Our field crews and cable shops splice single optical fibres, and every splice needs a square glass end first. We want our own hand-operated fibre cleaver: a small bench tool that cuts stripped fibre to a set length.

1. Volume and cost: 20,000 a year, at a factory cost of 45 euros or less without the blade.
2. Size and mass: no more than 95 x 85 x 55 mm closed and 250 g, since it travels in the splicer's case.
3. Fibre: 125 µm glass, in 0.25 mm coating, 0.9 mm coating or 3.0 mm round cable, with no loose adapters.
4. Cut length: 10 to 16 mm from the coating's edge, as our splicers need, readable to 1 mm.
5. Cut quality: end face within 1 degree of square.
6. Use: one press of the lid makes one cut, with 20 N or less from the thumb. Nothing is reset by hand between cuts. The open tool leaves 15 mm above the fibre for fingertips.
7. Rough hands: a 25 N press on the lid must not crush the parts that hold the glass.
8. Blade: it must take the carbide wheel that our customers stock, 20 mm across, 2.0 mm thick, 4.0 mm bore, 60 degree edge, 24 positions, rated for 48,000 cuts. The tool must outlast one such wheel.
9. Service: the customer turns the wheel to a fresh position and resets its height with one 1.5 mm hex key.
10. Offcuts: a closed place on the tool for at least 5 cm³ of glass scraps.
11. Carrying: the lid can be locked shut.
12. Surroundings: dry, 0 to 40 °C, no power supply, no oiling by the user.

**Design reasoning**

**What one press has to do**

One thumb stroke must grip the glass on both sides of the cut, scratch it from below, bend it until the scratch runs through, and leave the tool ready again. The order matters: glass that is bent before it is scored breaks anywhere.

The user could push a blade slide back before each cut. That is the cheapest layout, but item 6 rules it out. So the lid does the resetting. A spring raises it, and as it rises a lever pushes the blade carriage forward until it latches. The next press lets the carriage go, so a drive spring sets the speed of the cut and the thumb doesn't.

**Getting the blade past the glass at one height**

The three fibre sizes get a groove each, at 28.5, 29.6 and 31.95 mm from the front. The blade must therefore score at the same height over 3.45 mm. I set its tip 0.05 mm above the lower pads and allow 0.01 mm either way.

A blade on a swinging arm would be simpler than a slide. In a tool 55 mm high its pivot can sit at most some 30 mm below the fibre, and over ±1.7 mm the tip then falls by 1.7²/(2 × 30) = 0.05 mm, five times that allowance. I take a straight slide on a bought 5 mm ball guide. It costs more than a sliding fit in the casting but has no play to adjust and needs no oil from the user.

The carriage latches with 10.25 mm still to run: 2.25 mm before the first fibre line, 3.45 mm across the three, and 4.55 mm beyond. The start is tight. At 2.25 mm from its crown the wheel's edge is 0.26 mm lower, which leaves 0.11 mm under the clamped glass. That keeps the stroke short, but the tolerances of latch, clamp seats and blade height must still be summed against it.

The body ties blade height to clamp height, so it can't be plastic. Between rail and clamp seats lie 11.3 mm; in ABS a change of 20 °C moves that by 0.018 mm, more than the tip may vary, and in aluminium by 0.005 mm. Zinc would cast as well, but each 10 cm³ weighs 66 g against 27 g. Body and lid are therefore aluminium A380.

**Holding and breaking**

Four identical zinc carriers hold rubber pads, 4 x 8 mm, two below and two above, 13.6 mm apart. The lid is split into a shell and a clamp arm on the same shaft. The arm stops when the pads meet; the shell goes on by up to 3 degrees against two springs. At release these are squeezed 3.2 mm at 1.46 N/mm, or 4.7 N a side. Each pad stands only 0.03 mm over its carrier's ground shoulders, so a hard press ends metal to metal.

An anvil fixed to the lid would bend the glass as the lid closes, before the score. Mine hangs on a sprung slide, and its tab rides on a ridge on the blade's own bracket. The ridge runs out from under the tab about 3 mm after the blade has passed the last fibre line. The anvil then drops to 0.51 mm below the top of the glass. Over the 9.6 mm between the pads, held rigidly, that strains the scored skin by 24 × 0.0625 × 0.51/9.6² = 0.8 %, or about 600 MPa. Rubber holds less stiffly, so trial cuts must confirm it.

**Letting the lid do the resetting**

Fingertip room alone would be met with a smaller opening, but the lever needs the angle. Its toe hangs 17.3 mm below the hinge and moves 11.2 mm in 42 degrees. The latch pin has a 2.0 mm nose in a 3.5 mm catch, so the lever carries the carriage 0.75 mm past the latching point. That covers casting errors, which I put at up to 0.66 mm. The margin is thin because the lid's stop bears only 4.8 mm behind the hinge, so an error there grows 2.5 times at the toe. A stop further back would need a longer body, for which the brief leaves 10 mm; it must come if trial castings fail to latch.

The drive spring, 0.3 mm wire and 30 coils, gives 0.047 N/mm: 1.3 N cocked and 0.8 N at the end. I estimate drag at up to 0.7 N with dry surfaces. A stronger spring would demand more from the lid spring, which gives about 51 N mm open against an estimated 38 for cocking and lifting. Both margins are for test; if the first fails, the drive spring needs thicker wire, and if the second fails, the lid spring does. Damping grease in the hinge slows the lid's rise.

**Blade service and scraps**

The wheel sits on a post of the bracket, under one screw. The bracket pivots at its front. An M3 screw 29.8 mm behind the pivot lifts the blade, 12.2 mm behind it, by 0.5 × 12.2/29.8 = 0.2 mm a turn. That screw and its lock screw are reached through holes in the bottom cover. The scrap bin closes the side opening to the wheel, so taking off two screws gives access.

**Making 20,000**

The cost aim rules out milling from solid. Body and lid are die cast in aluminium; arm, carriage, carriers and anvil slide in zinc. Machining is kept to seats, clamp shoulders, hinge faces, bores, threads and the slide's stem, so the castings need draft and an open underside. Blade bracket, anvil and return lever are small hard shapes for metal injection moulding, with wear faces hardened. Fibre holder and nose plate are moulded in glass-filled nylon, bin and covers in ABS, and the lock in acetal for its spring leaf. The holder's flap and its bracket are bent from stainless sheet, shaft and pins are headed or turned, pads die cut, springs coiled. Guide, blade, screws, shaft collar, magnets and feet are bought.

**Order of assembly**

Release pin and buffer go into the body, then guide, carriage with latch and drive spring, bracket and blade, and the lower clamps. The lid is built apart: anvil, upper clamps, lid spring and lever go onto the arm, then springs, shell and nose plate. The shaft enters from the right and a collar holds it on the left. Holder, bin, lock, cover and feet follow. Blade height is set by trial cuts.

**Against the brief**

1. Cost: not costed; quotes must be summed against the 45 euros before release. Casting to near shape and one carrier used four times serve it; the bought guide works against it. The processes suit 20,000 a year.
2. Met: 85 x 75 x 46 mm over bin hinge, lock and thumb ribs, within 95 x 85 x 55; 205 g of the 250 allowed.
3. Met: three fixed grooves hold the three sizes at one height.
4. Met: marks from 10 to 20 mm, every millimetre.
5. End angle: to be tested.
6. Met by calculation: about 9 N at the front of the lid at release, and 16 N at the rear of the thumb ribs with the lid fully down, against 20 N. The anvil's tab, the lowest point of clamps and anvil, stands 18 mm above the fibre's height, where 15 is asked. Reliable resetting is to be tested, for the margins above.
7. Met: 25 N at the lid's front edge puts 38 N on the clamps. The shoulders carry it, and the stop pegs see about 4 MPa, where die-cast zinc and aluminium yield above 100.
8. The wheel fits. Life is to be tested: the lid spring's wire sees 32 × 77/(π × 0.8³) = 1,530 MPa when shut, or about 1,680 with the coils' curvature, which is high. Its wire grade must be fixed and its fatigue over 48,000 presses worked out before release; more turns, in a wider pocket, would lower the stress.
9. Met: bin, blade, height and lock screws all take the 1.5 mm key.
10. Met: about 6.5 cm³ under a hinged cover.
11. Met: the lock's tooth stands 2.2 mm up in front of the lever's toe.
12. No power and no oiling: met. Running at 0 and 40 °C is to be tested, since the hinge grease stiffens in the cold and thins in the heat.

design.py (build123d, millimetres) builds the pieces and their assembly, and ends with product, the parts list, where each made piece names the folder of its shop programs. Its other words: bodies: what moves as one, the first standing still; joins: how the copies of a body hold; joints: a tree, each at 0 in the pose drawn; after: joints that move first; holds_by: the pair that keeps a setting, or hand, or load; stops: copies that meet at the end of a range; followers: pushed along until they touch; springs: their two ends; order: each copy with the way it comes from, and how far; show: about six seconds of the product at work; limbs: a latch, tab or flap that bends as part of its piece; yearly: how many are made in a year; spec: the ratings, loads, sizes and flows of such a product. Part 1 of 2:

FILE: design.py
"""Single-fibre cleaver. One press on the lid clamps, scores and breaks the fibre; the rising lid cocks the blade again.
Housing and carriage pieces share the body's origin; the lid's pieces are drawn shut and swung open about the hinge."""
from functools import cache
from math import cos, radians, sin, tan

from build123d import *


# Body
BASE, FLOOR, CEILING = 0.5, 3, 19.5  # underside, top of the bottom cover, underside of the deck
PARTING, TOP, DECK = 22.5, 23, 24
HALF, LUG_HALF, DECK_HALF, DEPTH = 19.2, 19.5, 13, 70.7
NOSE_HALF, CORNER_Y = 13.75, 6.5
SHELF_X, SHELF_Z, WING_X = -46.3, 18, -33.6
WINDOW_HALF, WINDOW_Y = 4.7, (13, 51.3)
ROOM_HALF, ROOM_Y = 17, (2.4, 68.7)
DRAFT, CORE_DRAFT = 1, 1.5  # upright walls lean to leave the die
WING_ROOM = [(-31, 19.4), (-HALF, 17.3), (-HALF, 42.7), (-31, 40.6)]
COVER_SCREWS = [(5, 5.6), (7.5, 61)]
FOOT_PAD_D, FOOT_PAD_T, FEET, BIN_FOOT = 6, 1, [(-11, 10), (11, 10), (-13, 64.5), (13, 64.5), (-26.8, 30)], (30, 30)
# Clamps, for 125 um glass
FIBRE_Y, FIBRE_Z = 30, 26
PAD_X, PAD_L, PAD_W, PAD_T = 6.8, 8, 4, 1.3
PAD_PROUD = 0.03  # each pad is finished this far over its carrier's shoulders, which meet at FIBRE_Z
CLAMP_L, CLAMP_H, CLAMP_FOOT, CLAMP_PITCH = 19, 3.7, 2, 15
PAD_SEAT = CLAMP_H + PAD_PROUD - PAD_T
SEAT_Z, SEAT_HALF, SEAT_L, SEAT_R = FIBRE_Z - CLAMP_H, 8.9, 19.4, 2  # corners of the cutter's radius
CLAMP_SCREWS = [(i * PAD_X, FIBRE_Y + j * CLAMP_PITCH / 2) for i in (-1, 1) for j in (-1, 1)]
# Hinge
HINGE_Y, HINGE_Z, BORE, LUG_R, KNUCKLE_R = 65.5, 27, 4, 5.2, 5
TROUGH_Y, TROUGH_Z = 60, 21.5
ARM_HUB, HUB_Y, HUB_TOP = 8.5, 61, 32.2
END_PLAY, FACE_STOCK, FACE_CUTTER = 0.05, 0.4, 3.175  # the milled side faces of lugs, lid and arm
# Those faces and the bores are filled with damping grease of 100 Pa s, so the lid takes 0.2 s to rise
OPEN, OVERTRAVEL = 42, 3
HEEL_R = 4.8  # the open lid's heel bears from this far behind the hinge
SHAFT_D, SHAFT_L, HEAD_D, HEAD_H, SLOT, SLOT_TURN = 3.96, 44, 7.5, 2, 0.8, -35
LEAD_D, LEAD_L = 3.2, 1.2  # the shaft's point, which draws the bores into line
COLLAR_D, COLLAR_L, COLLAR_BREAK, COLLAR_TURN = 8, 5, 0.3, 130  # DIN 705 A 4
COIL_WIRE, COIL_R, COIL_X, COIL_LEG, LEG_RISE = 0.8, 3.5, (-6.35, -1.95), 11.5, 35  # torsion spring
# Lid and clamp arm
LID_RIM, LID_EAVE, LID_TOP, LID_ROOF, LID_HALF = 33.4, 42.7, 44.8, 42.4, 18.3
LID_NOSE, LID_HEM = 10.8, 32.6
THUMB_RIBS, THUMB_Y = [(-7.9, -4.4, 1.3), (-3.2, 3.2, 0.9), (4.4, 7.9, 1.3)], (11.2, 32)  # from x, to x, height
SPIGOT_D, SPIGOT, STOP_GAP = 2.8, 1.5, 1.92  # the overtravel springs' spigots
ARM_HALF, ARM_NECK, ARM_Y, ARM_Z, ARM_TOP = 9.65, 8.35, (20.3, 40), FIBRE_Z + CLAMP_H, 35
NOSE_Y, NOSE_T, NOSE_SINK, NOSE_SCREWS = (14.9, 20.1), 2.5, 1, [(-5.9, 17.5), (5.9, 17.5)]
LEVER_X, LEVER_SCREWS = (-1.4, 2.6), [(51.2, 29.2), (55.4, 29.2)]
TOE_AHEAD, TOE_DOWN, TOE_R = 1.5, 17.3, 1.5  # the lever's toe, from the hinge
ANVIL_Z, ANVIL_PLATE, ANVIL_FACE, ANVIL_LIFT, ANVIL_TRAVEL = 28.7, 1.1, 25.55, 1, 1.3
ANVIL_SLOT, ANVIL_PAD_W, ANVIL_PAD_L, ANVIL_PAD_T, ANVIL_PAD_Y = 1.2, 1.5, 5.4, 0.8, 30.3
ANVIL_SCREW, ANVIL_PEG, TAB_X, TAB_Y = (0, 25.8), (0, 34.4), (-3.6, -2.1), (33.9, 35.6)
SLIDE_HALF, SLIDE_Y, SLIDE_TOP, SLIDE_PLAY = 3.45, (23.95, 36.05), 31.5, 0.2
STEM, STEM_D, STEM_Z = (-2.5, sum(TAB_Y) / 2), 5.42, (31.7, 38.6)  # the slide's hollow stem stands over the tab
STEM_BORE, STEM_BORE_Z = 5.5, (STEM_Z[0] + ANVIL_TRAVEL, STEM_Z[1] + ANVIL_LIFT)
ANVIL_SEAT, ROOF_SEAT = SLIDE_TOP, LID_ROOF + 0.5  # the ends of the anvil's spring
# Blade and carriage, cocked
BLADE_D, BLADE_BORE, BLADE_T, EDGE, PLACES, DOT_R = 20, 4, 2, 60, 24, 6.4
BLADE_Y, BLADE_Z, RIDGE_Z, RIDGE_START, RIDGE_END = 25.5, FIBRE_Z + PAD_PROUD + 0.05 - BLADE_D / 2, 24.6, 25.8, 37.3
RIDGE_FALL = 0.15  # the ridge falls towards its front, so the running carriage never has to lift the anvil
POST_D, POST_END, POST_SEAT_D, WASHER_D, WASHER_T = 3.98, 0.9, 10, 7, 0.8
STROKE, CARRIAGE_X, CARRIAGE_Y, CARRIAGE_Z = 11, (-9.5, -3.6), (10, 51.3), (3.6, 18.7)
BRACKET_X, BRACKET_Z, BRACKET_SCREWS, HEIGHT_SLOT = -1.7, 8.4, [(13.3, 11), (39.2, 15.6)], 0.9  # the front screw is the pivot
SHOULDER_D, SHOULDER_L, SHOULDER_THREAD, WAVE_D, WAVE_T = 3, 2.5, 4, 7, 0.5  # shoulder screws and their DIN 137 washers
LOCK_SCREW, HEIGHT_SCREW, LOCK_SEAT, LUG_TOP = (-1.4, 38.7), (-1.4, 43.1), 5.6, 11.4
RAIL_X, RAIL_Z, RAIL_Y, RAIL_SCREWS = -15.5, 11, (14, 45), (22, 37)  # MGN5 rail: 5 x 3.6, M2 at 15 pitch
RAIL_W, RAIL_WEB, RAIL_SEAT_Y, RAIL_CUTTER = 5, 2.8, (15.5, 42.5), 7.938
RAIL_SEAT_Z = RAIL_Z + (RAIL_W - RAIL_CUTTER) / 2  # the seat's upper edge is the rail's datum shoulder
BLOCK_W, BLOCK_L, BLOCK_THREAD, BLOCK_SCREWS = 12, 16, 1.5, (RAIL_Z - 4, RAIL_Z + 4)  # MGN5C block: 6 over the seat, M2 x 1.5 deep, 8 apart
BLOCK_Y, BLOCK_SINK = 24, 3.2
DRIVE_X, DRIVE_Z, DRIVE_Y = -6.55, 6.5, (2.55, 16)
GUIDE_D, GUIDE_L, GUIDE_GRIP = 3, 16, 3.8  # the pin in the drive spring
BUFFER, BUFFER_AT = (4, 8, 1.5), (-6.4, CARRIAGE_Y[1] + STROKE, RAIL_Z)
LATCH_X, LATCH_Y = -PAD_X, 43.5
LATCH_TOP, LATCH_D, LATCH_L, LATCH_SEAT, LATCH_NOSE_D, LATCH_NOSE_L, LATCH_CONE, CATCH_D = CEILING + 0.7, 2.95, 7, 6.2, 2, 1.2, 0.9, 3.5
RELEASE_D, RELEASE_DOME, RELEASE_TOP, RELEASE_TRAVEL, FOOT_D, FOOT_H = 2, 0.8, 30, 1.2, 3.3, 1.5
CLIP_Z, CLIP_D, CLIP_BORE, CLIP_T = 28, 4, 1.5, 0.4  # DIN 6799 1.5
LOCK_HALF, LOCK_TOOTH, LOCK_TOOTH_Y, LOCK_TRAVEL = 3, 0.9, (57.5, 62.3), 2.5
DETENT_Y, DETENT_ROOT, DETENT_Z, DETENT_HOLE, BUMP_R = (67.3, 68.3), 6.5, 13.5, 2, 1.8
# Fibre holder and flap
HOLDER_X, HOLDER_Y, HOLDER_TOP, HOLDER_PEGS = (SHELF_X, -9), (21.5, 36.8), 26.5, [(-40, 25), (-15, 25)]
FINE_GROOVE_Y, GROOVES, MARKS = 28.5, [(29.6, 1), (31.95, 3.1)], range(10, 21)  # grooves: y, width; marks: cleave lengths
FIELD, FIELD_X, FIELD_YS = (7, 2.4), -40.2, (23.6, 26.4, 35.1)  # the sunk fields that name the grooves
GLASS_Z, RAMP_X = FIBRE_Z + 0.3, -22  # the fibre's axis under the flap, and where the grooves begin to fall to the clamps' level
SHEET, FLAP_X, FLAP_W, FLAP_Y, FLAP_Z = 0.61, -26.7, 8.7, 35.4, 27.6
FLAP_ROOF, FLAP_FRONT, FLAP_FLAT, FLAP_TAB, TAB_ANGLE, FLAP_OPEN = 1.6, 9.1, 7.3, 5.2, 30, 103
FLAP_EAR, STAND_EAR, STAND_HALF, BRIDGE_Z = 1.3, 1.25, 4.8, 25
RIVET_HOLE, RIVET_GRIP = 1.1, 11.3
FLAP_PAD, FLAP_PAD_Y = (8, 5, 3.2), -5.3
HOLDER_SCREW, HOLDER_SCREW_Z, SUNK_D, SUNK_H = (FLAP_X, 32.05), 24.6, 3, 0.7  # sunk in the cable groove's floor, ahead of the flap's hinge
MAGNET_D, MAGNET_T, FLAP_MAGNET, BIN_MAGNET = 3, 1, (FLAP_X, 24), (16.8, 14.6)
# Scrap bin
BIN_X, BIN_HALF, BIN_END_HALF, BIN_RIM, BIN_PART, BIN_WALL, EAR_X = (14.3, 34.9), 13, 10, 21.3, 19.3, 1.6, 16
TONGUE_Y, TONGUE_Z, TONGUE_R = (3, 12.3), (3.5, CEILING), 4
EAR_Y, EAR_WEB, EAR_SINK_D, BIN_SCREWS = (47.2, 52.8), 1.4, 4, [(49.9, z) for z in (20.2, 7)]
PIN_X, PIN_Z, PIN_D, PIN_L, PIN_SEAT, PIN_EYE = 36.7, 22.3, 1.5, 16, 1.48, 1.7
EYE_R, EYE_L, BIN_OPEN = 1.8, 3.3, 272
SPRING_WIRE = "stainless steel 304"
# Coil springs: wire, outside diameter, active coils, free length, fitted length
SPRINGS = {"drive": (0.3, 4, 30, 42, DRIVE_Y[1] - DRIVE_Y[0]), "latch": (0.2, 2.6, 9, 8.5, LATCH_TOP - LATCH_L - LATCH_SEAT),
           "release": (0.25, 2.8, 4, 5.2, CLIP_Z - DECK), "anvil": (0.2, 2.8, 12, 19, ROOF_SEAT - ANVIL_SEAT),
           "overtravel": (0.45, 4, 5.5, 9.4, LID_ROOF - ARM_TOP)}

CUT, KEEP = Mode.SUBTRACT, Mode.INTERSECT
ON, UNDER = (Align.CENTER, Align.CENTER, Align.MIN), (Align.CENTER, Align.CENTER, Align.MAX)
UP, DOWN, LEFT, RIGHT, FRONT, REAR = (0, 0, 1), (0, 0, -1), (-1, 0, 0), (1, 0, 0), (0, -1, 0), (0, 1, 0)
PITCH, CLEAR = {1.6: 0.35, 2: 0.4, 2.5: 0.45, 3: 0.5}, {1.6: 1.8, 2: 2.2}  # by thread size: pitch, clearance hole


def outline(plane, *corners):
    """A sketch through corners (u, v) or (u, v, radius)."""
    with BuildSketch() as sketch:
        Polygon(*[c[:2] for c in corners], align=None)
        for u, v, radius in (c for c in corners if len(c) == 3):
            fillet(sketch.vertices().sort_by_distance((u, v, 0))[0], radius)
    return plane * sketch.sketch


def plan(z, *corners):
    return outline(Plane.XY.offset(z), *corners)


def side(x, *corners):
    return outline(Plane.YZ.offset(x), *corners)


def inset(sketch, amount):
    return Face(sketch.face().outer_wire().offset_2d(-amount, kind=Kind.INTERSECTION))


def rect(u0, u1, v0, v1, *radius):
    return [(u, v, *radius) for u, v in ((u0, v0), (u1, v0), (u1, v1), (u0, v1))]


def mirrored(*half):
    return [*half, *[(-c[0], *c[1:]) for c in reversed(half)]]


def drafted(sketch, amount, angle, both=False, mode=Mode.ADD):
    """Extrudes the sketch with walls that lean in by the angle."""
    for depth in (amount, -amount) if both else (amount,):
        base = Plane(sketch.face())
        neutral = base if depth > 0 else base.reverse()
        with BuildPart(mode=Mode.PRIVATE) as prism:
            extrude(sketch, depth)
            draft(prism.faces().filter_by(Axis(base.origin, base.z_dir), reverse=True), neutral, angle)
        add(prism.part, mode=mode)


def peg(at, along, d, length, lean=0, mode=Mode.ADD):
    with Locations(Plane(at, z_dir=along)):
        if lean:
            Cone(d / 2, d / 2 - length * tan(radians(lean)), length, align=ON, mode=mode)
        else:
            Cylinder(d / 2, length, align=ON, mode=mode)


def hole(at, along, d, depth, **finish):
    return dict(at=at, along=along, d=d, depth=depth, **finish)


def tapped(at, along, size, depth):
    return hole(at, along, round(size - PITCH[size], 2), depth + 2 * PITCH[size], tap=size, tap_depth=depth)


def drill(holes):
    for h in holes:
        with BuildPart(Plane(h["at"], z_dir=h["along"]), mode=Mode.PRIVATE) as bore:
            Cylinder(h["d"] / 2, h["depth"], align=ON)
            if h.get("angle") != 180:
                with Locations((0, 0, h["depth"])):
                    Cone(h["d"] / 2, 0, 0.3 * h["d"], align=ON)
            if "tap" in h:
                Cylinder(h["tap"] / 2, h["tap_depth"], align=ON)
            if "ream" in h:
                Cylinder(h["ream"] / 2, h["depth"] - 0.5, align=ON)
        add(bore.part, mode=CUT)


def flanks(half, way, y0, y1, tip):
    """A pair of side faces, each milled from y0 to y1 with the cutter's tip at that height; way is 1 if the cutter runs outside them."""
    return [dict(x=i * (half + way * FACE_CUTTER / 2), away=i * way, y=(y0, y1), tip=tip) for i in (-1, 1)]


def mill(faces, reach):
    for f in faces:
        with BuildSketch(Plane.XY.offset(f["tip"])) as path:
            SlotCenterPoint((f["x"], sum(f["y"]) / 2), (f["x"], f["y"][1]), FACE_CUTTER)
        extrude(path.sketch, reach, mode=CUT)


def hinge_circle(radius):
    with BuildSketch(Plane.YZ) as sketch:
        with Locations((HINGE_Y, HINGE_Z)):
            Circle(radius)
    return sketch.sketch


def hinge_bore(half):
    return hole((half, HINGE_Y, HINGE_Z), LEFT, BORE - 0.2, 2 * half + 1.5, ream=BORE)


BODY_HOLES = [
    *[tapped((x, y, SEAT_Z), DOWN, 1.6, 3.6) for x, y in CLAMP_SCREWS],
    tapped((*HOLDER_SCREW, TOP), DOWN, 1.6, 4.3),
    *[hole((x, y, TOP), DOWN, 2.1, 1.8) for x, y in HOLDER_PEGS],
    hole((LATCH_X, LATCH_Y, CEILING), UP, CATCH_D, LATCH_TOP + FOOT_H - CEILING, angle=180),  # the latch's catch
    hole((LATCH_X, LATCH_Y, CEILING), UP, RELEASE_D + 0.1, 5),
    *[tapped((x, y, FLOOR), UP, 2, 4.8) for x, y in COVER_SCREWS],
    *[tapped((RAIL_X, y, RAIL_Z), LEFT, 2, 5.2) for y in RAIL_SCREWS],
    *[tapped((EAR_X + (CEILING - z) * tan(radians(DRAFT)), y, z), LEFT, 2, 4.3) for y, z in BIN_SCREWS],
    hinge_bore(LUG_HALF)]
DETENT_HOLES = [hole((0, DEPTH, z), FRONT, DETENT_HOLE, 3) for z in (DETENT_Z, DETENT_Z + LOCK_TRAVEL)]
LUG_FACES = flanks(DECK_HALF, -1, 73, 58.5, DECK + 0.1) + flanks(DECK_HALF, -1, 73, TROUGH_Y + 1.6, TROUGH_Z)


@cache
def tongue_window():
    """The opening round the body's front right corner."""
    (y0, y1), (z0, z1) = TONGUE_Y, TONGUE_Z
    with BuildPart() as window:
        extrude(side(12, (y0, z0, TONGUE_R), (y1, z0), (y1, 0), (18, 0), (18, z1), (y0, z1, TONGUE_R)), 30)
    return window.part


@cache
def bin_seat():
    """The notch in the body's right side that takes the bin and its ear."""
    y0, y1, y2 = FIBRE_Y - BIN_HALF - 0.2, EAR_Y[0] - 0.2, EAR_Y[1] + 0.15
    corners = [(BIN_X[0], y1), (EAR_X, y1), (EAR_X, y2), (24, y2), (24, y0), (BIN_X[0], y0)]
    with BuildPart() as seat:
        drafted(plan(CEILING, *corners), -CEILING, DRAFT)
        drafted(plan(CEILING, *corners), 5, -DRAFT)
    return seat.part


@cache
def body_casting():
    with BuildPart() as body:
        rim = [(6, 0.4), (7, 0), (NOSE_HALF, 0, 1.5), (HALF, CORNER_Y, 1.5), (HALF, HINGE_Y), (-HALF, HINGE_Y),
               (-HALF, FIBRE_Y + 15.3, 4), (SHELF_X, FIBRE_Y + 10, 1.5), (SHELF_X, FIBRE_Y - 10, 1.5), (-HALF, FIBRE_Y - 15.3, 4),
               (-HALF, CORNER_Y, 1.5), (-NOSE_HALF, 0, 1.5), (-7, 0), (-6, 0.4)]
        drafted(plan(PARTING, *rim), BASE - PARTING, DRAFT)
        extrude(outline(Plane.XZ, (-50, 0), (WING_X + 0.3, 0), (WING_X, SHELF_Z, 4), (-50, SHELF_Z)), -DEPTH, mode=CUT)
        fillet(body.faces().sort_by(Axis.Z)[0].edges(), 0.5)
        drafted(plan(PARTING, *rim), TOP - PARTING, 40)
        with BuildPart() as back:
            drafted(plan(PARTING, *rect(-LUG_HALF, LUG_HALF, HINGE_Y - LUG_R, DEPTH)), BASE - PARTING, DRAFT)
            fillet(back.faces().sort_by(Axis.Z)[0].edges(), 0.5)
        # Raised deck, hinge lugs, and the trough for the knuckles
        drafted(plan(PARTING, *mirrored((6.9, 0.45, 1), (DECK_HALF + 0.3, 10.4, 2), (DECK_HALF + 0.3, TROUGH_Y))), DECK - PARTING, 15)
        with BuildPart() as lug:
            drafted(plan(PARTING, *rect(DECK_HALF - FACE_STOCK, LUG_HALF, HINGE_Y - LUG_R, DEPTH)), 11, DRAFT)
            extrude(side(0, *rect(50, 80, 0, HINGE_Z)) + hinge_circle(LUG_R), 25, mode=KEEP)
            mirror(about=Plane.YZ)
        extrude(plan(TROUGH_Z, *rect(FACE_STOCK - DECK_HALF, DECK_HALF - FACE_STOCK, TROUGH_Y, 75)), 4, mode=CUT)
        extrude(plan(TOP, *rect(-15, -PAD_X, HOLDER_Y[0] - 0.2, HOLDER_Y[1] + 0.2)), 2, mode=CUT)
        peg((-14.7, HOLDER_Y[0] - 0.7, TOP), DOWN, 2.6, 0.4, 10, mode=CUT)  # relief at the holder's seat
        extrude(plan(HINGE_Z - COIL_R - COIL_WIRE / 2, *rect(COIL_X[1] - 0.8, COIL_X[1] + 0.7, 53, 61)), 2, mode=CUT)
        # The rooms below, with their ribs and bosses
        with BuildPart(mode=CUT) as rooms:
            drafted(plan(BASE, *mirrored((12.7, ROOM_Y[0], 1.5), (ROOM_HALF, 7.3, 1.5), (ROOM_HALF, ROOM_Y[1], 1.5))), CEILING - BASE, CORE_DRAFT)
            drafted(plan(BASE, *[(*corner, 1.5) for corner in WING_ROOM]), CEILING - BASE, CORE_DRAFT)
            fillet(rooms.edges().group_by(Axis.Z)[-1], 0.8)
        drafted(plan(BASE, *rect(-22, -15, WING_ROOM[1][1] + 0.6, WING_ROOM[2][1] - 0.6)), FLOOR - BASE, CORE_DRAFT, mode=CUT)
        stop_y, buffer_y = CARRIAGE_Y[0] - 0.1, CARRIAGE_Y[1] + STROKE + BUFFER[2] - 0.22
        ribs = [(rect(DRIVE_X - 4, DRIVE_X - 1.85, 1.5, stop_y), FLOOR), (rect(DRIVE_X + 1.85, DRIVE_X + 4, 1.5, stop_y), FLOOR),
                (rect(DRIVE_X - 3, DRIVE_X + 3, 1.5, 4.6), DRIVE_Z + 2.2), (rect(-32, -29, FIBRE_Y - 4, FIBRE_Y + 4), FLOOR),
                (rect(-18.5, RAIL_X + 0.6, *RAIL_SEAT_Y), RAIL_Z - 2.8), (rect(-18.5, RAIL_X + 1.25, *RAIL_SEAT_Y), RAIL_Z + RAIL_W / 2 - 0.3),
                (rect(-8.8, -4, buffer_y, 69.5), FLOOR), (rect(10, 18, 47.3, 53), FLOOR),
                *[(rect(x - 2.7, x + 2.7, y - 4.7, y + 2.7, 1), FLOOR) for x, y in COVER_SCREWS]]
        for corners, z in ribs:
            drafted(plan(CEILING, *corners), z - CEILING, CORE_DRAFT)
        # Blade window, lever slot, and the lock's track
        drafted(plan(DECK, *rect(-WINDOW_HALF, WINDOW_HALF, *WINDOW_Y, 1.5)), CEILING - DECK, 2, mode=CUT)
        extrude(side(LEVER_X[0] - 0.5, (54.2, CEILING - 1), (68, CEILING - 1), (68, 22.4), (TROUGH_Y, 22.4)), 5, mode=CUT)
        drafted(plan(BASE, *rect(-LOCK_HALF - 0.3, LOCK_HALF + 0.3, 67, 72)), FLOOR + 2 + LOCK_TRAVEL - BASE, CORE_DRAFT, mode=CUT)
        # Seat of the scrap bin
        add(bin_seat(), mode=CUT)
        extrude(plan(BIN_RIM, *rect(BIN_X[0], 24, TONGUE_Y[1], 20)), 3, mode=CUT)
        add(tongue_window(), mode=CUT)
        peg((*BIN_MAGNET, BIN_RIM), DOWN, MAGNET_D + 0.1, MAGNET_T + 0.05, mode=CUT)
    return body.part


def make_body():
    with BuildPart() as body:
        add(body_casting())
        extrude(plan(SEAT_Z, *rect(-SEAT_HALF, SEAT_HALF, FIBRE_Y - SEAT_L / 2, FIBRE_Y + SEAT_L / 2, SEAT_R)), 3, mode=CUT)
        with BuildSketch(Plane.YZ.offset(RAIL_X)):
            SlotCenterPoint((sum(RAIL_SEAT_Y) / 2, RAIL_SEAT_Z), (RAIL_SEAT_Y[1], RAIL_SEAT_Z), RAIL_CUTTER)
        extrude(amount=2, mode=CUT)
        mill(LUG_FACES, 12)
        drill(BODY_HOLES + DETENT_HOLES)
    return body.part

def make_bottom_cover():
    x, y0, y1 = ROOM_HALF - 0.2, ROOM_Y[0] + 0.2, ROOM_Y[1] - 0.2
    wing_x, wing_y0, wing_y1 = WING_ROOM[0][0] + 0.2, WING_ROOM[0][1] + 0.25, WING_ROOM[3][1] - 0.25
    with BuildPart() as cover:
        drafted(plan(BASE, (-12.6, y0, 1.5), (12.6, y0, 1.5), (x, 7.4, 1.5), (x, 12), (BIN_X[0], 12), (BIN_X[0], 53.2), (x, 53.2), (x, y1, 1.5),
                     (LOCK_HALF, y1), (LOCK_HALF, 70.2), (-LOCK_HALF, 70.2), (-LOCK_HALF, y1), (-x, y1, 1.5), (-x, wing_y1 + 1.5), (-22, wing_y1 + 1.5),
                     (wing_x, wing_y1, 1.5), (wing_x, wing_y0, 1.5), (-22, wing_y0 - 1.5), (-x, wing_y0 - 1.5), (-x, 7.4, 1.5)), FLOOR - BASE, DRAFT)
        drafted(plan(FLOOR, *rect(DRIVE_X - 0.7, DRIVE_X + 0.7, 3, CARRIAGE_Y[0] - 0.5)), 1.3, DRAFT)  # carries the drive spring
        for x, y in COVER_SCREWS:
            peg((x, y, BASE), UP, 2.4, 3, mode=CUT)
            peg((x, y, BASE), UP, 4.5, 1.2, 45, mode=CUT)
        for x, y in FEET:
            peg((x, y, BASE), UP, FOOT_PAD_D + 0.3, FOOT_PAD_T - BASE, 3, mode=CUT)
        for x, y in (LOCK_SCREW, HEIGHT_SCREW):
            peg((x, y, BASE), UP, 2.8, 3, mode=CUT)
    return cover.part


def make_lock_slider():
    """Slid up, its tooth stands before the return lever's toe. Its stiff thumb plate bears on the rear wall against tipping, so a closing lid only pushes it down.
    The leaf inside the wall clicks into two holes."""
    front, back, (leaf_front, leaf_back), leaf_top = LOCK_TOOTH_Y[0] - 0.1, FLOOR + 2.4, DETENT_Y, DETENT_Z + 1.3
    plate_top = TROUGH_Z - LOCK_TRAVEL - 0.4
    with BuildPart() as lock:
        extrude(side(0, (front, FLOOR), (73.9, FLOOR), (74.6, 4.5, 0.5), (73.4, 6.5), (DEPTH + 1.6, plate_top, 0.5), (DEPTH + 0.05, plate_top),
                     (DEPTH - 0.15, FLOOR + 2), (leaf_back + 0.15, FLOOR + 2), (leaf_back, leaf_top), (leaf_front, leaf_top), (leaf_front, DETENT_ROOT), (66.3, back), (front, back)),
                LOCK_HALF, 0.5, both=True)
        extrude(side(LOCK_TOOTH, *rect(*LOCK_TOOTH_Y, FLOOR + 1, 7.9)), LOCK_HALF - LOCK_TOOTH)
        with BuildPart() as bump:
            with Locations((0, leaf_back + 0.37 - BUMP_R, DETENT_Z)):
                Sphere(BUMP_R)
            split(bisect_by=Plane.XZ.offset(0.1 - leaf_back), keep=Keep.BOTTOM)
    return lock.part


CARRIAGE_HOLES = [
    hole((LATCH_X, LATCH_Y, CARRIAGE_Z[1]), DOWN, 2.8, CARRIAGE_Z[1] - LATCH_SEAT - 0.05, ream=3),
    hole((DRIVE_X, CARRIAGE_Y[0], DRIVE_Z), REAR, 4.2, DRIVE_Y[1] - CARRIAGE_Y[0], angle=180),
    hole((DRIVE_X, DRIVE_Y[1], DRIVE_Z), REAR, GUIDE_D - 0.2, GUIDE_GRIP + 0.6, ream=GUIDE_D - 0.02),
    tapped((*HEIGHT_SCREW, CARRIAGE_Z[0]), UP, 3, 5),
    hole((*LOCK_SCREW, LOCK_SEAT), UP, 2.4, 2.5),
    *[tapped((CARRIAGE_X[1], y, z), LEFT, 2, 6.8) for y, z in BRACKET_SCREWS]]


@cache
def carriage_casting():
    (x0, x1), (y0, y1), (z0, z1) = CARRIAGE_X, CARRIAGE_Y, CARRIAGE_Z
    with BuildPart() as carriage:
        drafted(side(x1, *rect(y0, y1, z0, z1, 0.8)), x0 - x1, DRAFT)
        front, step, rear = LOCK_SCREW[1] - 3, LOCK_SCREW[1] + 2, HEIGHT_SCREW[1] + 2.4  # the shelf for the lock and height screws
        drafted(side(x1, (front, LOCK_SEAT, 0.5), (step, LOCK_SEAT), (step, z0, 0.5), (rear, z0, 0.5), (rear, z0 + 4, 0.5), (front, z0 + 4, 0.5)), 5.3, 0.6)
        drafted(side(x0, *rect(BLOCK_Y - BLOCK_L / 2, BLOCK_Y + BLOCK_L / 2, z0 + 0.15, RAIL_Z - BLOCK_W / 2)), -1.2, DRAFT)  # datum ledge under the guide block
        drafted(side(x1, *rect(y1 - 3, y1, 8.4, 17, 0.5)), 3.9, DRAFT)  # the lever pushes here
        drafted(side(x1, *rect(27.8, 35, z0 + 1.8, z1 - 1.8, 1)), -3.8, 3, mode=CUT)
        for z in BLOCK_SCREWS:
            peg((x1, BLOCK_Y, z), LEFT, 4.4, BLOCK_SINK, 3, mode=CUT)
            peg((x1, BLOCK_Y, z), LEFT, 2.4, 6, mode=CUT)
    return carriage.part


def make_carriage():
    with BuildPart() as carriage:
        add(carriage_casting())
        drill(CARRIAGE_HOLES)
    return carriage.part


BRACKET_HOLES = [tapped((POST_END, BLADE_Y, BLADE_Z), LEFT, 2, 5.4), tapped((*LOCK_SCREW, BRACKET_Z), UP, 2, 3.9),
                 hole((BRACKET_X, *BRACKET_SCREWS[0]), LEFT, SHOULDER_D - 0.2, 3, ream=SHOULDER_D + 0.02)]


def bracket_blank(stock=0):
    """Its top edge is the cam ridge. Wave washers hold it flat on the carriage. From below, the height screw tilts it about its reamed pivot,
    0.2 at the blade for each turn, and the lock screw draws it down onto the height screw."""
    x0, y0, (_, slot) = CARRIAGE_X[1], CARRIAGE_Y[0], BRACKET_SCREWS
    lug_y, ear_y, ear_z = (LOCK_SCREW[1] - 2.2, HEIGHT_SCREW[1] + 2), slot[0] + WAVE_D / 2, slot[1] + 3.2
    with BuildPart() as bracket:
        extrude(side(x0, (y0, BRACKET_Z - 0.8, 2), (35, BRACKET_Z), (lug_y[1], BRACKET_Z), (lug_y[1], LUG_TOP), (ear_y, LUG_TOP + 2), (ear_y, ear_z, 2), (RIDGE_END, ear_z, 1),
                     (RIDGE_END, RIDGE_Z + stock, 0.5), (RIDGE_START, RIDGE_Z - RIDGE_FALL + stock, 0.5), (RIDGE_START, 22.3, 0.5), (21, 21, 2), (16.4, 14.4, 1), (y0, 14.4, 2)), BRACKET_X - x0)
        extrude(side(BRACKET_X, *rect(*lug_y, BRACKET_Z, LUG_TOP)), LOCK_SCREW[0] + 2.2 - BRACKET_X)
        peg((BRACKET_X, BLADE_Y, BLADE_Z), RIGHT, POST_SEAT_D, -BLADE_T / 2 - BRACKET_X + stock)
        peg((BRACKET_X, BLADE_Y, BLADE_Z), RIGHT, POST_D + 2 * stock, POST_END - BRACKET_X)  # for the blade's 4.0 bore
        with BuildSketch(Plane.YZ.offset(x0)), Locations(slot):
            SlotCenterToCenter(HEIGHT_SLOT, SHOULDER_D + 0.4, rotation=90)
        extrude(amount=2, mode=CUT)
    return bracket.part


def make_blade_bracket():
    with BuildPart() as bracket:
        add(bracket_blank())
        drill(BRACKET_HOLES)
    return bracket.part


def make_latch_pin():
    """Its nose is smaller than the catch, so the lever cocks the carriage 0.75 past the place where it latches."""
    r, nose = LATCH_D / 2, LATCH_NOSE_D / 2
    with BuildPart() as pin:
        revolve(outline(Plane.XZ, (0, 0), (nose, 0, 0.15), (nose, -LATCH_NOSE_L), (r, -LATCH_NOSE_L - LATCH_CONE), (r, -LATCH_L, 0.15), (0, -LATCH_L)))
    return pin.part


def make_release_pin():
    r, top, groove = RELEASE_D / 2, RELEASE_TOP - LATCH_TOP, CLIP_Z - LATCH_TOP
    with BuildPart() as pin:
        revolve(outline(Plane.XZ, (0, 0), (FOOT_D / 2, 0, 0.2), (FOOT_D / 2, FOOT_H), (r, FOOT_H), (r, groove - 0.1), (CLIP_BORE / 2, groove - 0.1),
                        (CLIP_BORE / 2, groove + CLIP_T), (r, groove + CLIP_T), (r, top, RELEASE_DOME), (0, top)))
    return pin.part


def make_clamp_carrier(stock=0):
    """Ground to height. The shoulders of each pair meet and stop the lid, so the thumb's force doesn't reach the pads."""
    with BuildPart() as carrier:
        with BuildSketch():
            SlotOverall(CLAMP_L, PAD_W, rotation=90)
        extrude(amount=CLAMP_FOOT)
        drafted(plan(CLAMP_FOOT, *rect(-PAD_W / 2, PAD_W / 2, -6.5, 6.5)), CLAMP_H - CLAMP_FOOT + stock, 2)
        extrude(plan(PAD_SEAT, *rect(-PAD_W, PAD_W, -PAD_L / 2 - 0.05, PAD_L / 2 + 0.05)), 2, mode=CUT)
        with Locations((0, 0, CLAMP_H + stock)), GridLocations(1, CLAMP_PITCH, 1, 2):
            CounterBoreHole(CLEAR[1.6] / 2, 1.7, CLAMP_H + stock - CLAMP_FOOT)
    return carrier.part


def make_pad(length, width, thickness):
    with BuildPart() as pad:
        with BuildSketch():
            RectangleRounded(length, width, 0.3)
        extrude(amount=thickness)
    return pad.part


def lid_profile(x, grow=0):
    """The lid from the side: flat on top, curved down behind the hinge."""
    return side(x, (0, 20), (72.2 + grow, 20), (71.8 + grow, 36.5 + grow / 2, 3 + grow), (66 + grow / 2, 40.9 + grow, 12), (57, LID_EAVE + grow, 20), (0, LID_EAVE + grow))


LID_HOLES = [hinge_bore(DECK_HALF), *[tapped((x, y, LID_RIM + NOSE_T), UP, 1.6, 3.5) for x, y in NOSE_SCREWS]]
LID_FACES = flanks(DECK_HALF - END_PLAY, 1, 58, 76, LID_HEM - 0.1) + flanks(ARM_HUB + END_PLAY, -1, 58, HINGE_Y + 4.8, 34.5)


@cache
def lid_casting():
    crown = LID_TOP - LID_EAVE
    with BuildPart() as lid:
        flank = [(16.9, 20.8), (14.7, 45.7), (LID_HALF, 57), (LID_HALF, 80)]
        eave = plan(LID_EAVE, *mirrored((11.7, LID_NOSE), *flank))
        drafted(eave, -12, DRAFT)
        loft([eave, inset(plan(LID_TOP, *mirrored((10.66, LID_NOSE - 2), *flank)), 2.3)])
        extrude(side(0, (0, 20), (0, LID_EAVE), (LID_NOSE, LID_EAVE), (13.8, LID_RIM, 0.5), (21, LID_RIM), (22, 31.5), (45.7, 31.5), (57, LID_HEM), (80, LID_HEM), (80, 20)), 20, both=True, mode=CUT)
        extrude(side(0, (20, 20), (20, LID_RIM), (50, LID_RIM), (57, LID_HEM), (57, 20)), -20, mode=CUT)  # over the holder the rim stays high
        # The room inside
        with BuildPart(mode=CUT):
            drafted(plan(30, *mirrored((ARM_HALF + 0.7, NOSE_Y[0] - 0.25, 1), (ARM_HALF + 0.7, 22.5, 1), (14.7, 23.5, 1), (12.8, 46, 3), (16.4, 57.3, 3), (16.4, 71.2, 1))), LID_ROOF - 30, 2)
            loft([lid_profile(x, grow) for x, grow in ((-LID_HALF, -2), (-9.5, -0.2), (9.5, -0.2), (LID_HALF, -2))], ruled=True, mode=KEEP)
        # Knuckles, and the heel between them that stops the opening lid on the trough's floor
        with BuildPart() as knuckles:
            drafted(plan(LID_ROOF, *rect(ARM_HUB - FACE_STOCK, DECK_HALF + FACE_STOCK, 59, 76)), -21, 0.6)
            drafted(plan(LID_ROOF, *rect(-1, ARM_HUB + 1, 70.8, 76)), -21, 0.6)
            mirror(about=Plane.YZ)
            heel = [(SWING.inverse() * Pos(0, y, TROUGH_Z)).position for y in (DEPTH, HINGE_Y + HEEL_R)]
            extrude(side(0, (59.5, LID_ROOF), (HINGE_Y - KNUCKLE_R, HINGE_Z), (HINGE_Y + 3, HINGE_Z - 3.5), (heel[1].Y, heel[1].Z), (heel[0].Y, heel[0].Z), (heel[0].Y + 0.3, LID_ROOF))
                    + hinge_circle(KNUCKLE_R), 15, both=True, mode=KEEP)
        # The curved back
        loft([lid_profile(-LID_HALF - 0.1), lid_profile(-9.5, crown), lid_profile(9.5, crown), lid_profile(LID_HALF + 0.1)], ruled=True, mode=KEEP)
        # Thumb ribs, and the recess in the back
        for x0, x1, height in THUMB_RIBS:
            drafted(plan(LID_TOP, *rect(x0, x1, *THUMB_Y, 0.8)), height, 15)
        with BuildPart(mode=CUT):
            drafted(plan(46, *rect(-6.7, 6.7, 64, 80)), -8, 3)
            extrude(lid_profile(0, crown - 0.6), 10, both=True, mode=CUT)
        # Screw bosses, spring spigots that also end the overtravel, the anvil spring's seat, and the post that presses the release pin
        for x, y in NOSE_SCREWS:
            drafted(plan(LID_ROOF, *rect(x - 2.2, x + 2.2, 14, y + 2.2, 0.8)), LID_RIM + NOSE_T - LID_ROOF, 2)
        for x in (-PAD_X, PAD_X):
            peg((x, FIBRE_Y, LID_ROOF), DOWN, SPIGOT_D, LID_ROOF - ARM_TOP - SPIGOT - STOP_GAP, 3)
        peg((STEM[0], STEM[1] + 0.4, LID_ROOF), UP, 4.4, ROOF_SEAT - LID_ROOF, 10, mode=CUT)
        peg((LATCH_X, LATCH_Y, LID_ROOF), DOWN, 4, LID_ROOF - RELEASE_TOP - 0.05, CORE_DRAFT)
    return lid.part


def make_lid():
    with BuildPart() as lid:
        add(lid_casting())
        mill(LID_FACES, -14)
        drill(LID_HOLES)
    return lid.part


def make_nose_plate():
    with BuildPart() as plate:
        drafted(plan(LID_RIM, *rect(-ARM_HALF, ARM_HALF, *NOSE_Y, 1)), NOSE_T, 2)
        for x, y in NOSE_SCREWS:
            peg((x, y, LID_RIM), UP, 3.4, NOSE_SINK, mode=CUT)
            peg((x, y, LID_RIM), UP, CLEAR[1.6], NOSE_T, mode=CUT)
    return plate.part


ARM_HOLES = [hinge_bore(ARM_HUB), hole((*STEM, STEM_BORE_Z[0]), UP, STEM_BORE - 0.2, 7.8, ream=STEM_BORE),
             *[tapped((x, y, ARM_Z), UP, 1.6, 6.1) for x, y in CLAMP_SCREWS], *[tapped((LEVER_X[0], y, z), LEFT, 2, 7.8) for y, z in LEVER_SCREWS]]
ARM_FACES = flanks(ARM_HUB, 1, 59, 72.5, HUB_TOP + 0.2)


def arm_profile():
    """The arm from the side: clamp block, neck, the boss for the lever, and the knuckle."""
    return (side(0, (0, ARM_Z - FACE_STOCK), (ARM_Y[1], ARM_Z - FACE_STOCK), (ARM_Y[1] + 0.2, 31.8), (48.5, 31.8), (48.8, HINGE_Z), (HINGE_Y, HINGE_Z),
                 (HINGE_Y + 1.5, HINGE_Z + 4.7), (HUB_Y, HUB_TOP), (58.5, ARM_TOP), (0, ARM_TOP)) + hinge_circle(KNUCKLE_R))


def slide_plan(z):
    """The anvil slide from above; its ears reach over the upper clamp carriers."""
    return plan(z, *mirrored((SLIDE_HALF, SLIDE_Y[0], 0.8), (SLIDE_HALF, 31, 0.5), (5.9, 31, 0.8), (5.9, 35.6, 0.8), (4.1, 38.1, 0.8)))


@cache
def spring_nest():
    """The pocket in the arm for the torsion spring and its upper leg."""
    r = COIL_R + COIL_WIRE / 2 + 0.25
    with BuildPart() as nest:
        drafted(plan(36, *rect(-7.2, 0, 49.5, 75)), -14, CORE_DRAFT)
        extrude(side(0, (50, 36), (50.3, 31.5), (HINGE_Y - r - 0.3, 31.5), (HINGE_Y - r, HINGE_Z - r, r - 0.05), (HINGE_Y + r, HINGE_Z - r, r - 0.05),
                     (HINGE_Y + r + 0.05, HINGE_Z + 0.3), (72, HINGE_Z + 0.3), (72, 36)), -8, mode=KEEP)
        split(bisect_by=Plane.YZ.offset(-2.7), keep=Keep.BOTTOM)
    return nest.part


@cache
def arm_casting():
    with BuildPart() as arm:
        drafted(plan(ARM_TOP, *mirrored((ARM_HALF, ARM_Y[0], 0.6), (ARM_HALF, ARM_Y[1]), (ARM_NECK, ARM_Y[1]), (ARM_NECK, HUB_Y),
                                        (ARM_HUB + FACE_STOCK, HUB_Y), (ARM_HUB + FACE_STOCK, 72))), -14, 0.6)
        extrude(arm_profile(), 12, both=True, mode=KEEP)
        drafted(plan(26.8, *rect(LEVER_X[0] - 0.03, 12, 45, 58.5)), 5, 0.6, mode=CUT)  # room for the lever's tail
        drafted(plan(21, *rect(-2.85, LEVER_X[1] + 0.45, 57.8, 75)), 15, 0.6, mode=CUT)
        # The anvil's channel, the pocket that keeps its slide from turning, and the boss that guides the stem
        extrude(plan(ARM_Z + 0.6, *rect(-WINDOW_HALF, WINDOW_HALF, 15, 45)), -2, mode=CUT)
        drafted(inset(slide_plan(ARM_Z - FACE_STOCK), -SLIDE_PLAY), STEM_BORE_Z[0] - ARM_Z + FACE_STOCK, CORE_DRAFT, mode=CUT)
        peg((*STEM, ARM_TOP), UP, 8.2, STEM_BORE_Z[1] - ARM_TOP, DRAFT)
        peg((*STEM, STEM_BORE_Z[1]), DOWN, STEM_BORE - 0.5, STEM_BORE_Z[1] - STEM_BORE_Z[0], CORE_DRAFT, mode=CUT)
        drafted(plan(31, *rect(-12, LATCH_X + 2.7, LATCH_Y - 2.8, LATCH_Y + 2.8, 1)), 5, DRAFT, mode=CUT)
        add(spring_nest(), mode=CUT)
        # The lip that lies on the nose plate, and the spring spigots
        lip = LID_RIM + NOSE_T
        extrude(side(0, (ARM_Y[0], ARM_TOP), (23, ARM_TOP), (22.6, lip + 2), (17.8, lip + 2), (17.7, lip), (ARM_Y[0], lip)), 3, both=True)
        for x in (-PAD_X, PAD_X):
            peg((x, FIBRE_Y, ARM_TOP), UP, SPIGOT_D, SPIGOT, 3)
    return arm.part


def make_clamp_arm():
    with BuildPart() as arm:
        add(arm_casting())
        extrude(plan(ARM_Z, *rect(-12, 12, 15, 45)), -1, mode=CUT)
        mill(ARM_FACES, -12)
        drill(ARM_HOLES)
    return arm.part


def make_return_lever():
    toe = (HINGE_Y - TOE_AHEAD, HINGE_Z - TOE_DOWN)
    with BuildPart() as lever:
        with BuildSketch(Plane.YZ.offset(sum(LEVER_X) / 2)):
            add(outline(Plane.XY, (49, HINGE_Z, 0.6), (HINGE_Y, HINGE_Z), (HINGE_Y, 31.4), (49, 31.4, 0.6)))
            Polygon((HINGE_Y + 0.1, HINGE_Z - 4), (toe[0] - TOE_R + 0.1, toe[1] + 0.4), (toe[0] + TOE_R - 0.1, toe[1] - 0.3), (HINGE_Y + 2.5, HINGE_Z - 4), align=None)
            with Locations((HINGE_Y, HINGE_Z)):
                Circle(KNUCKLE_R)
            with Locations(toe):
                Circle(TOE_R)
        extrude(amount=(LEVER_X[1] - LEVER_X[0]) / 2, both=True)
        peg((LEVER_X[0], HINGE_Y, HINGE_Z), RIGHT, BORE + 0.2, 4, mode=CUT)
        for y, z in LEVER_SCREWS:
            peg((LEVER_X[0], y, z), RIGHT, CLEAR[2], 4, mode=CUT)
    return lever.part


SLIDE_HOLES = [tapped((*ANVIL_SCREW, ANVIL_Z), UP, 1.6, 3.6)]


@cache
def slide_casting():
    with BuildPart() as slide:
        drafted(plan(ARM_Z, *rect(-SLIDE_HALF, SLIDE_HALF, *SLIDE_Y, 0.8)), ANVIL_Z - ARM_Z, CORE_DRAFT)
        drafted(slide_plan(ARM_Z), SLIDE_TOP - ARM_Z, CORE_DRAFT)
        peg((*ANVIL_PEG, ANVIL_Z), DOWN, CLEAR[1.6] - 0.1, ANVIL_PLATE - 0.1, DRAFT)
        peg((*STEM, SLIDE_TOP), UP, STEM_D + 0.6, STEM_Z[1] - SLIDE_TOP, DRAFT)
        peg((*STEM, STEM_Z[1]), DOWN, 3.5, STEM_Z[1] - ANVIL_SEAT, CORE_DRAFT, mode=CUT)
    return slide.part


def make_anvil_slide():
    """Its turned stem runs in the arm's reamed bore and holds the spring, both in line with the tab, so the ridge lifts it without tipping it.
    Its ears land on the upper carriers and end the drop 0.5 below the top of the glass."""
    with BuildPart() as slide:
        add(slide_casting())
        with Locations((*STEM, STEM_Z[0])):
            add(make_round(STEM_D + 2, STEM_Z[1] - STEM_Z[0], STEM_D), mode=CUT)
        drill(SLIDE_HOLES)
    return slide.part

def make_anvil():
    """Its tab rides on the cam ridge; its two legs, faced with rubber, straddle the blade."""
    plate, seat, half = ANVIL_Z - ANVIL_PLATE, ANVIL_FACE + ANVIL_PAD_T, ANVIL_SLOT / 2 + ANVIL_PAD_W
    y0, y1 = ANVIL_PAD_Y - ANVIL_PAD_L / 2, ANVIL_PAD_Y + ANVIL_PAD_L / 2
    with BuildPart() as anvil:
        extrude(plan(ANVIL_Z, (-half, 23.9, 0.5), (half, 23.9, 0.5), (half, 36.1, 0.5), (-4.4, 36.1, 0.5), (-4.4, 33.3, 0.5), (-half, 33.3)), -ANVIL_PLATE)
        extrude(plan(seat, *rect(-half, half, y0, y1)), plate - seat)
        extrude(plan(seat, *rect(-ANVIL_SLOT / 2, ANVIL_SLOT / 2, y0, y1)), 0.7, mode=CUT)
        drafted(plan(plate, *rect(*TAB_X, *TAB_Y)), RIDGE_Z - ANVIL_LIFT - plate, DRAFT)
        for x, y in (ANVIL_SCREW, ANVIL_PEG):
            peg((x, y, ANVIL_Z), DOWN, CLEAR[1.6], ANVIL_PLATE, mode=CUT)
    return anvil.part


LID_LEG = (LID_ROOF - HINGE_Z - (COIL_R + COIL_WIRE / 2) * cos(radians(LEG_RISE))) / sin(radians(LEG_RISE))
LEG_TURN = Rot(-OPEN - LEG_RISE, 0, 0)


def make_lid_spring():
    """Torsion spring about the x axis. Fully open it gives 51 N mm; cocking the blade and lifting the lid take 38. Many turns keep its surplus low when shut."""
    with BuildPart() as spring:
        start, length = (COIL_X[0] - COIL_WIRE / 2, 0, 0), COIL_X[1] - COIL_X[0] + COIL_WIRE
        revolve(plan(0, *rect(start[0], start[0] + length, COIL_R - COIL_WIRE / 2, COIL_R + COIL_WIRE / 2, 0.3)), Axis.X)
        peg((COIL_X[1], 0, -COIL_R), FRONT, COIL_WIRE - 0.01, COIL_LEG)
        with Locations(LEG_TURN):
            peg((COIL_X[0], 0, COIL_R), FRONT, COIL_WIRE - 0.01, LID_LEG)
    return spring.part


def make_spring(name):
    wire, outer, _, _, length = SPRINGS[name]
    with BuildPart() as spring:
        Cylinder(outer / 2, length, align=ON)
        Hole(outer / 2 - wire)
    return spring.part


def make_hinge_shaft():
    with BuildPart() as shaft:
        revolve(outline(Plane.XZ, (0, -SHAFT_L), (LEAD_D / 2, -SHAFT_L), (SHAFT_D / 2, LEAD_L - SHAFT_L), (SHAFT_D / 2, 0),
                        (HEAD_D / 2, 0, 0.2), (HEAD_D / 2, HEAD_H, 0.4), (0, HEAD_H)))
        with Locations((0, 0, HEAD_H)):
            Box(HEAD_D, SLOT, SLOT, align=UNDER, mode=CUT)
    return shaft.part


def make_fibre_holder():
    """Past the flap its grooves fall to the clamps' level, so the clamped glass runs off the holder without a kink.
    Let go, the cut end springs up straight, clear of the returning blade."""
    (x0, x1), (y0, y1) = HOLDER_X, HOLDER_Y
    bridge_half, stand_y = STAND_HALF - 2 * SHEET, (FLAP_Y - STAND_EAR - 0.05, FLAP_Y + STAND_EAR + 0.05)
    with BuildPart() as holder:
        drafted(plan(TOP, *rect(x0, x1, y0, y1, 0.6)), HOLDER_TOP - TOP, 2)
        extrude(side(x0, (y0, HOLDER_TOP - 0.5), (y0 + 0.7, HOLDER_TOP), (y0, HOLDER_TOP)), x1 - x0, mode=CUT)
        # Grooves for 0.25 and 0.9 mm fibre and for 3.0 mm cable
        with BuildSketch(Plane.YZ.offset(RAMP_X), mode=Mode.PRIVATE) as grooves:
            Polygon((FINE_GROOVE_Y, GLASS_Z - 0.25), *[(FINE_GROOVE_Y + i * 0.8 * tan(radians(30)), GLASS_Z + 0.55) for i in (1, -1)], align=None)
            for y, width in GROOVES:
                SlotCenterPoint((y, GLASS_Z + 0.55), (y, GLASS_Z + 0.05), width)
        extrude(grooves.sketch, RAMP_X - x0, LEFT, mode=CUT)
        extrude(grooves.sketch, x1 - RAMP_X, (x1 - RAMP_X, 0, FIBRE_Z - GLASS_Z), mode=CUT)
        # Size fields, scale, the bed of the flap's pad, and the lead-in notches
        with BuildSketch(Plane.XY.offset(HOLDER_TOP)), Locations(*[(FIELD_X, y) for y in FIELD_YS]):
            SlotOverall(*FIELD)
        extrude(amount=-0.2, mode=CUT)
        extrude(plan(HOLDER_TOP, *rect(-21.2, x1, y0, GROOVES[0][0])), -0.15, mode=CUT)
        for mark in MARKS:
            extrude(plan(HOLDER_TOP, *rect(-mark - 0.15, -mark + 0.15, 24.7 if mark % 3 == 1 else 26.2, 27.7)), -0.35, mode=CUT)
        extrude(plan(HOLDER_TOP, *rect(FLAP_X - 4.5, FLAP_X + 4.5, 27.2, 32.9)), -0.25, mode=CUT)
        extrude(plan(HOLDER_TOP, *rect(-35.5, -33.3, 27, GROOVES[0][0])), -0.8, mode=CUT)
        extrude(plan(HOLDER_TOP, *rect(-12.7, x1, 32, 34.4)), -0.9, mode=CUT)
        # The flap's bracket comes up through two notches, and lies under the bridge between them
        drafted(plan(TOP, *rect(FLAP_X - 6.6, FLAP_X + 6.6, stand_y[0], y1 + 1)), HOLDER_TOP - TOP, -DRAFT, mode=CUT)
        drafted(plan(TOP, *rect(FLAP_X - bridge_half, FLAP_X + bridge_half, stand_y[0] - 0.3, stand_y[1] + 1.2)), BRIDGE_Z - TOP, DRAFT)
        extrude(plan(TOP, *rect(FLAP_X - STAND_HALF, FLAP_X + STAND_HALF, *stand_y)), SHEET, mode=CUT)
        with Locations((*HOLDER_SCREW, HOLDER_SCREW_Z + 0.1)):
            CounterSinkHole(CLEAR[1.6] / 2, SUNK_D / 2 + 0.1, counter_sink_angle=90)
        peg((*FLAP_MAGNET, HOLDER_TOP), DOWN, MAGNET_D + 0.1, MAGNET_T + 0.05, mode=CUT)
        for x, y in HOLDER_PEGS:
            peg((x, y, TOP), DOWN, 2, 1.5, DRAFT)
    return holder.part


def sheet_section(plane, *points):
    """Bent sheet along a middle line, with inside radii of one thickness."""
    with BuildSketch() as section:
        with BuildLine():
            FilletPolyline(*points, radius=1.5 * SHEET)
        trace(line_width=SHEET)
    return plane * section.sketch


def hinge_ears(half, back, radius):
    """A channel about the x axis whose sides end round the rivet; back is the height of its web's middle."""
    way = 1 if back > 0 else -1
    with BuildPart() as ears:
        extrude(sheet_section(Plane.XZ, (-half, -way * radius), (-half, back), (half, back), (half, -way * radius)), radius, both=True)
        with BuildSketch(Plane.YZ):
            SlotCenterPoint((0, back), (0, 0), 2 * radius)
            Circle(RIVET_HOLE / 2, mode=CUT)
        extrude(amount=half + SHEET, both=True, mode=KEEP)
    return ears.part


FLAP_HALF, FLAP_REST = FLAP_W / 2 + 1.5 * SHEET, HOLDER_TOP - FLAP_Z + SHEET / 2


def make_flap():
    roof, knee = FLAP_ROOF + SHEET / 2, -FLAP_FRONT - FLAP_FLAT
    tip = (knee - FLAP_TAB * cos(radians(TAB_ANGLE)), FLAP_REST + FLAP_TAB * sin(radians(TAB_ANGLE)))
    with BuildPart() as flap:
        extrude(sheet_section(Plane.YZ, (0, roof), (-FLAP_FRONT, roof), (-FLAP_FRONT, FLAP_REST), (knee, FLAP_REST), tip), FLAP_W / 2, both=True)
        add(hinge_ears(FLAP_HALF, roof, FLAP_EAR))
    return flap.part


def make_flap_bracket():
    return hinge_ears(STAND_HALF - SHEET / 2, TOP + SHEET / 2 - FLAP_Z, STAND_EAR)


def tongue_profile():
    y0, z0 = TONGUE_Y[0] + 0.15, TONGUE_Z[0] + 0.15
    return side(12, (y0, z0, TONGUE_R), (14, z0), (14, BIN_PART), (y0, BIN_PART, TONGUE_R))


def make_scrap_bin():
    x0, x1, face, back = BIN_X[0] + 0.2, BIN_X[1], HALF - 0.1, HALF - 2.7
    near, far, root = FIBRE_Y - BIN_HALF, FIBRE_Y + BIN_HALF, TONGUE_Y[1] + 0.15
    with BuildPart() as box:
        rear = [(x1, FIBRE_Y - BIN_END_HALF, 2), (x1, FIBRE_Y + BIN_END_HALF, 2), (face, far, 4), (face, EAR_Y[1]), (EAR_X, EAR_Y[1]), (EAR_X, far), (x0, far), (x0, near)]
        drafted(plan(BIN_PART, *rear, (back, near), (back, root), (face, root), (face, near, 4)), BASE - BIN_PART, DRAFT)
        chamfer(box.faces().sort_by(Axis.Z)[0].edges(), 0.2)
        extrude(plan(BIN_PART, *rear, (face, near)), BIN_RIM - BIN_PART)
        drafted(plan(BIN_RIM, *rect(EAR_X, face, *EAR_Y)), TOP - BIN_RIM, DRAFT)
        with BuildPart():  # the tongue that closes the body's front corner
            drafted(plan(BIN_PART, (face, 13.5), (face, CORNER_Y + 0.05, 1.5), (15.6, 2.4), (x0, 2.4), (x0, 4.9), (back, 7.3), (back, 13.5)), BASE - BIN_PART, DRAFT)
            extrude(tongue_profile(), 9, mode=KEEP)
        add(bin_room(), mode=CUT)
        peg((*BIN_FOOT, BASE), UP, FOOT_PAD_D + 0.3, FOOT_PAD_T - BASE, 3, mode=CUT)
        extrude(outline(Plane((26.5, 18.38, BIN_RIM), x_dir=(0.19, -1, 0), z_dir=(-1, -0.19, 0)), (-0.7, 0), (0.1, -1.9), (1, -1.9), (1, 0)), 5, both=True, mode=CUT)  # finger notch
        for y in (FIBRE_Y - PIN_L / 2, FIBRE_Y + PIN_L / 2 - EYE_L):
            peg((PIN_X, y, PIN_Z), REAR, 2 * EYE_R, EYE_L)
            extrude(outline(Plane.XZ.offset(-y), (x1 - 1, BIN_PART), (x1, BIN_PART), (PIN_X - 0.85, PIN_Z - 1.9), (PIN_X, PIN_Z - 1.7), (PIN_X, PIN_Z), (x1, PIN_Z), (x1 - 0.05, BIN_RIM), (x1 - 1, BIN_RIM)), -EYE_L)
        peg((PIN_X, 0, PIN_Z), REAR, PIN_SEAT, 50, mode=CUT)
        for y, z in BIN_SCREWS:
            peg((face + 1, y, z), LEFT, EAR_SINK_D, face + 1 - EAR_X - EAR_WEB, mode=CUT)
            peg((face + 1, y, z), LEFT, CLEAR[2], 5, mode=CUT)
    return box.part


@cache
def bin_room():
    x0, x1 = BIN_X[0] + 0.2 + BIN_WALL, BIN_X[1] - BIN_WALL
    with BuildPart() as room:
        drafted(plan(BIN_RIM, (x0, 18.6, 1), (19.2, 18.6), (x1, 21.3, 1), (x1, 38.7, 1), (19.2, 41.4), (x0, 41.4, 1)), BASE + BIN_WALL - BIN_RIM, DRAFT)
    return room.part
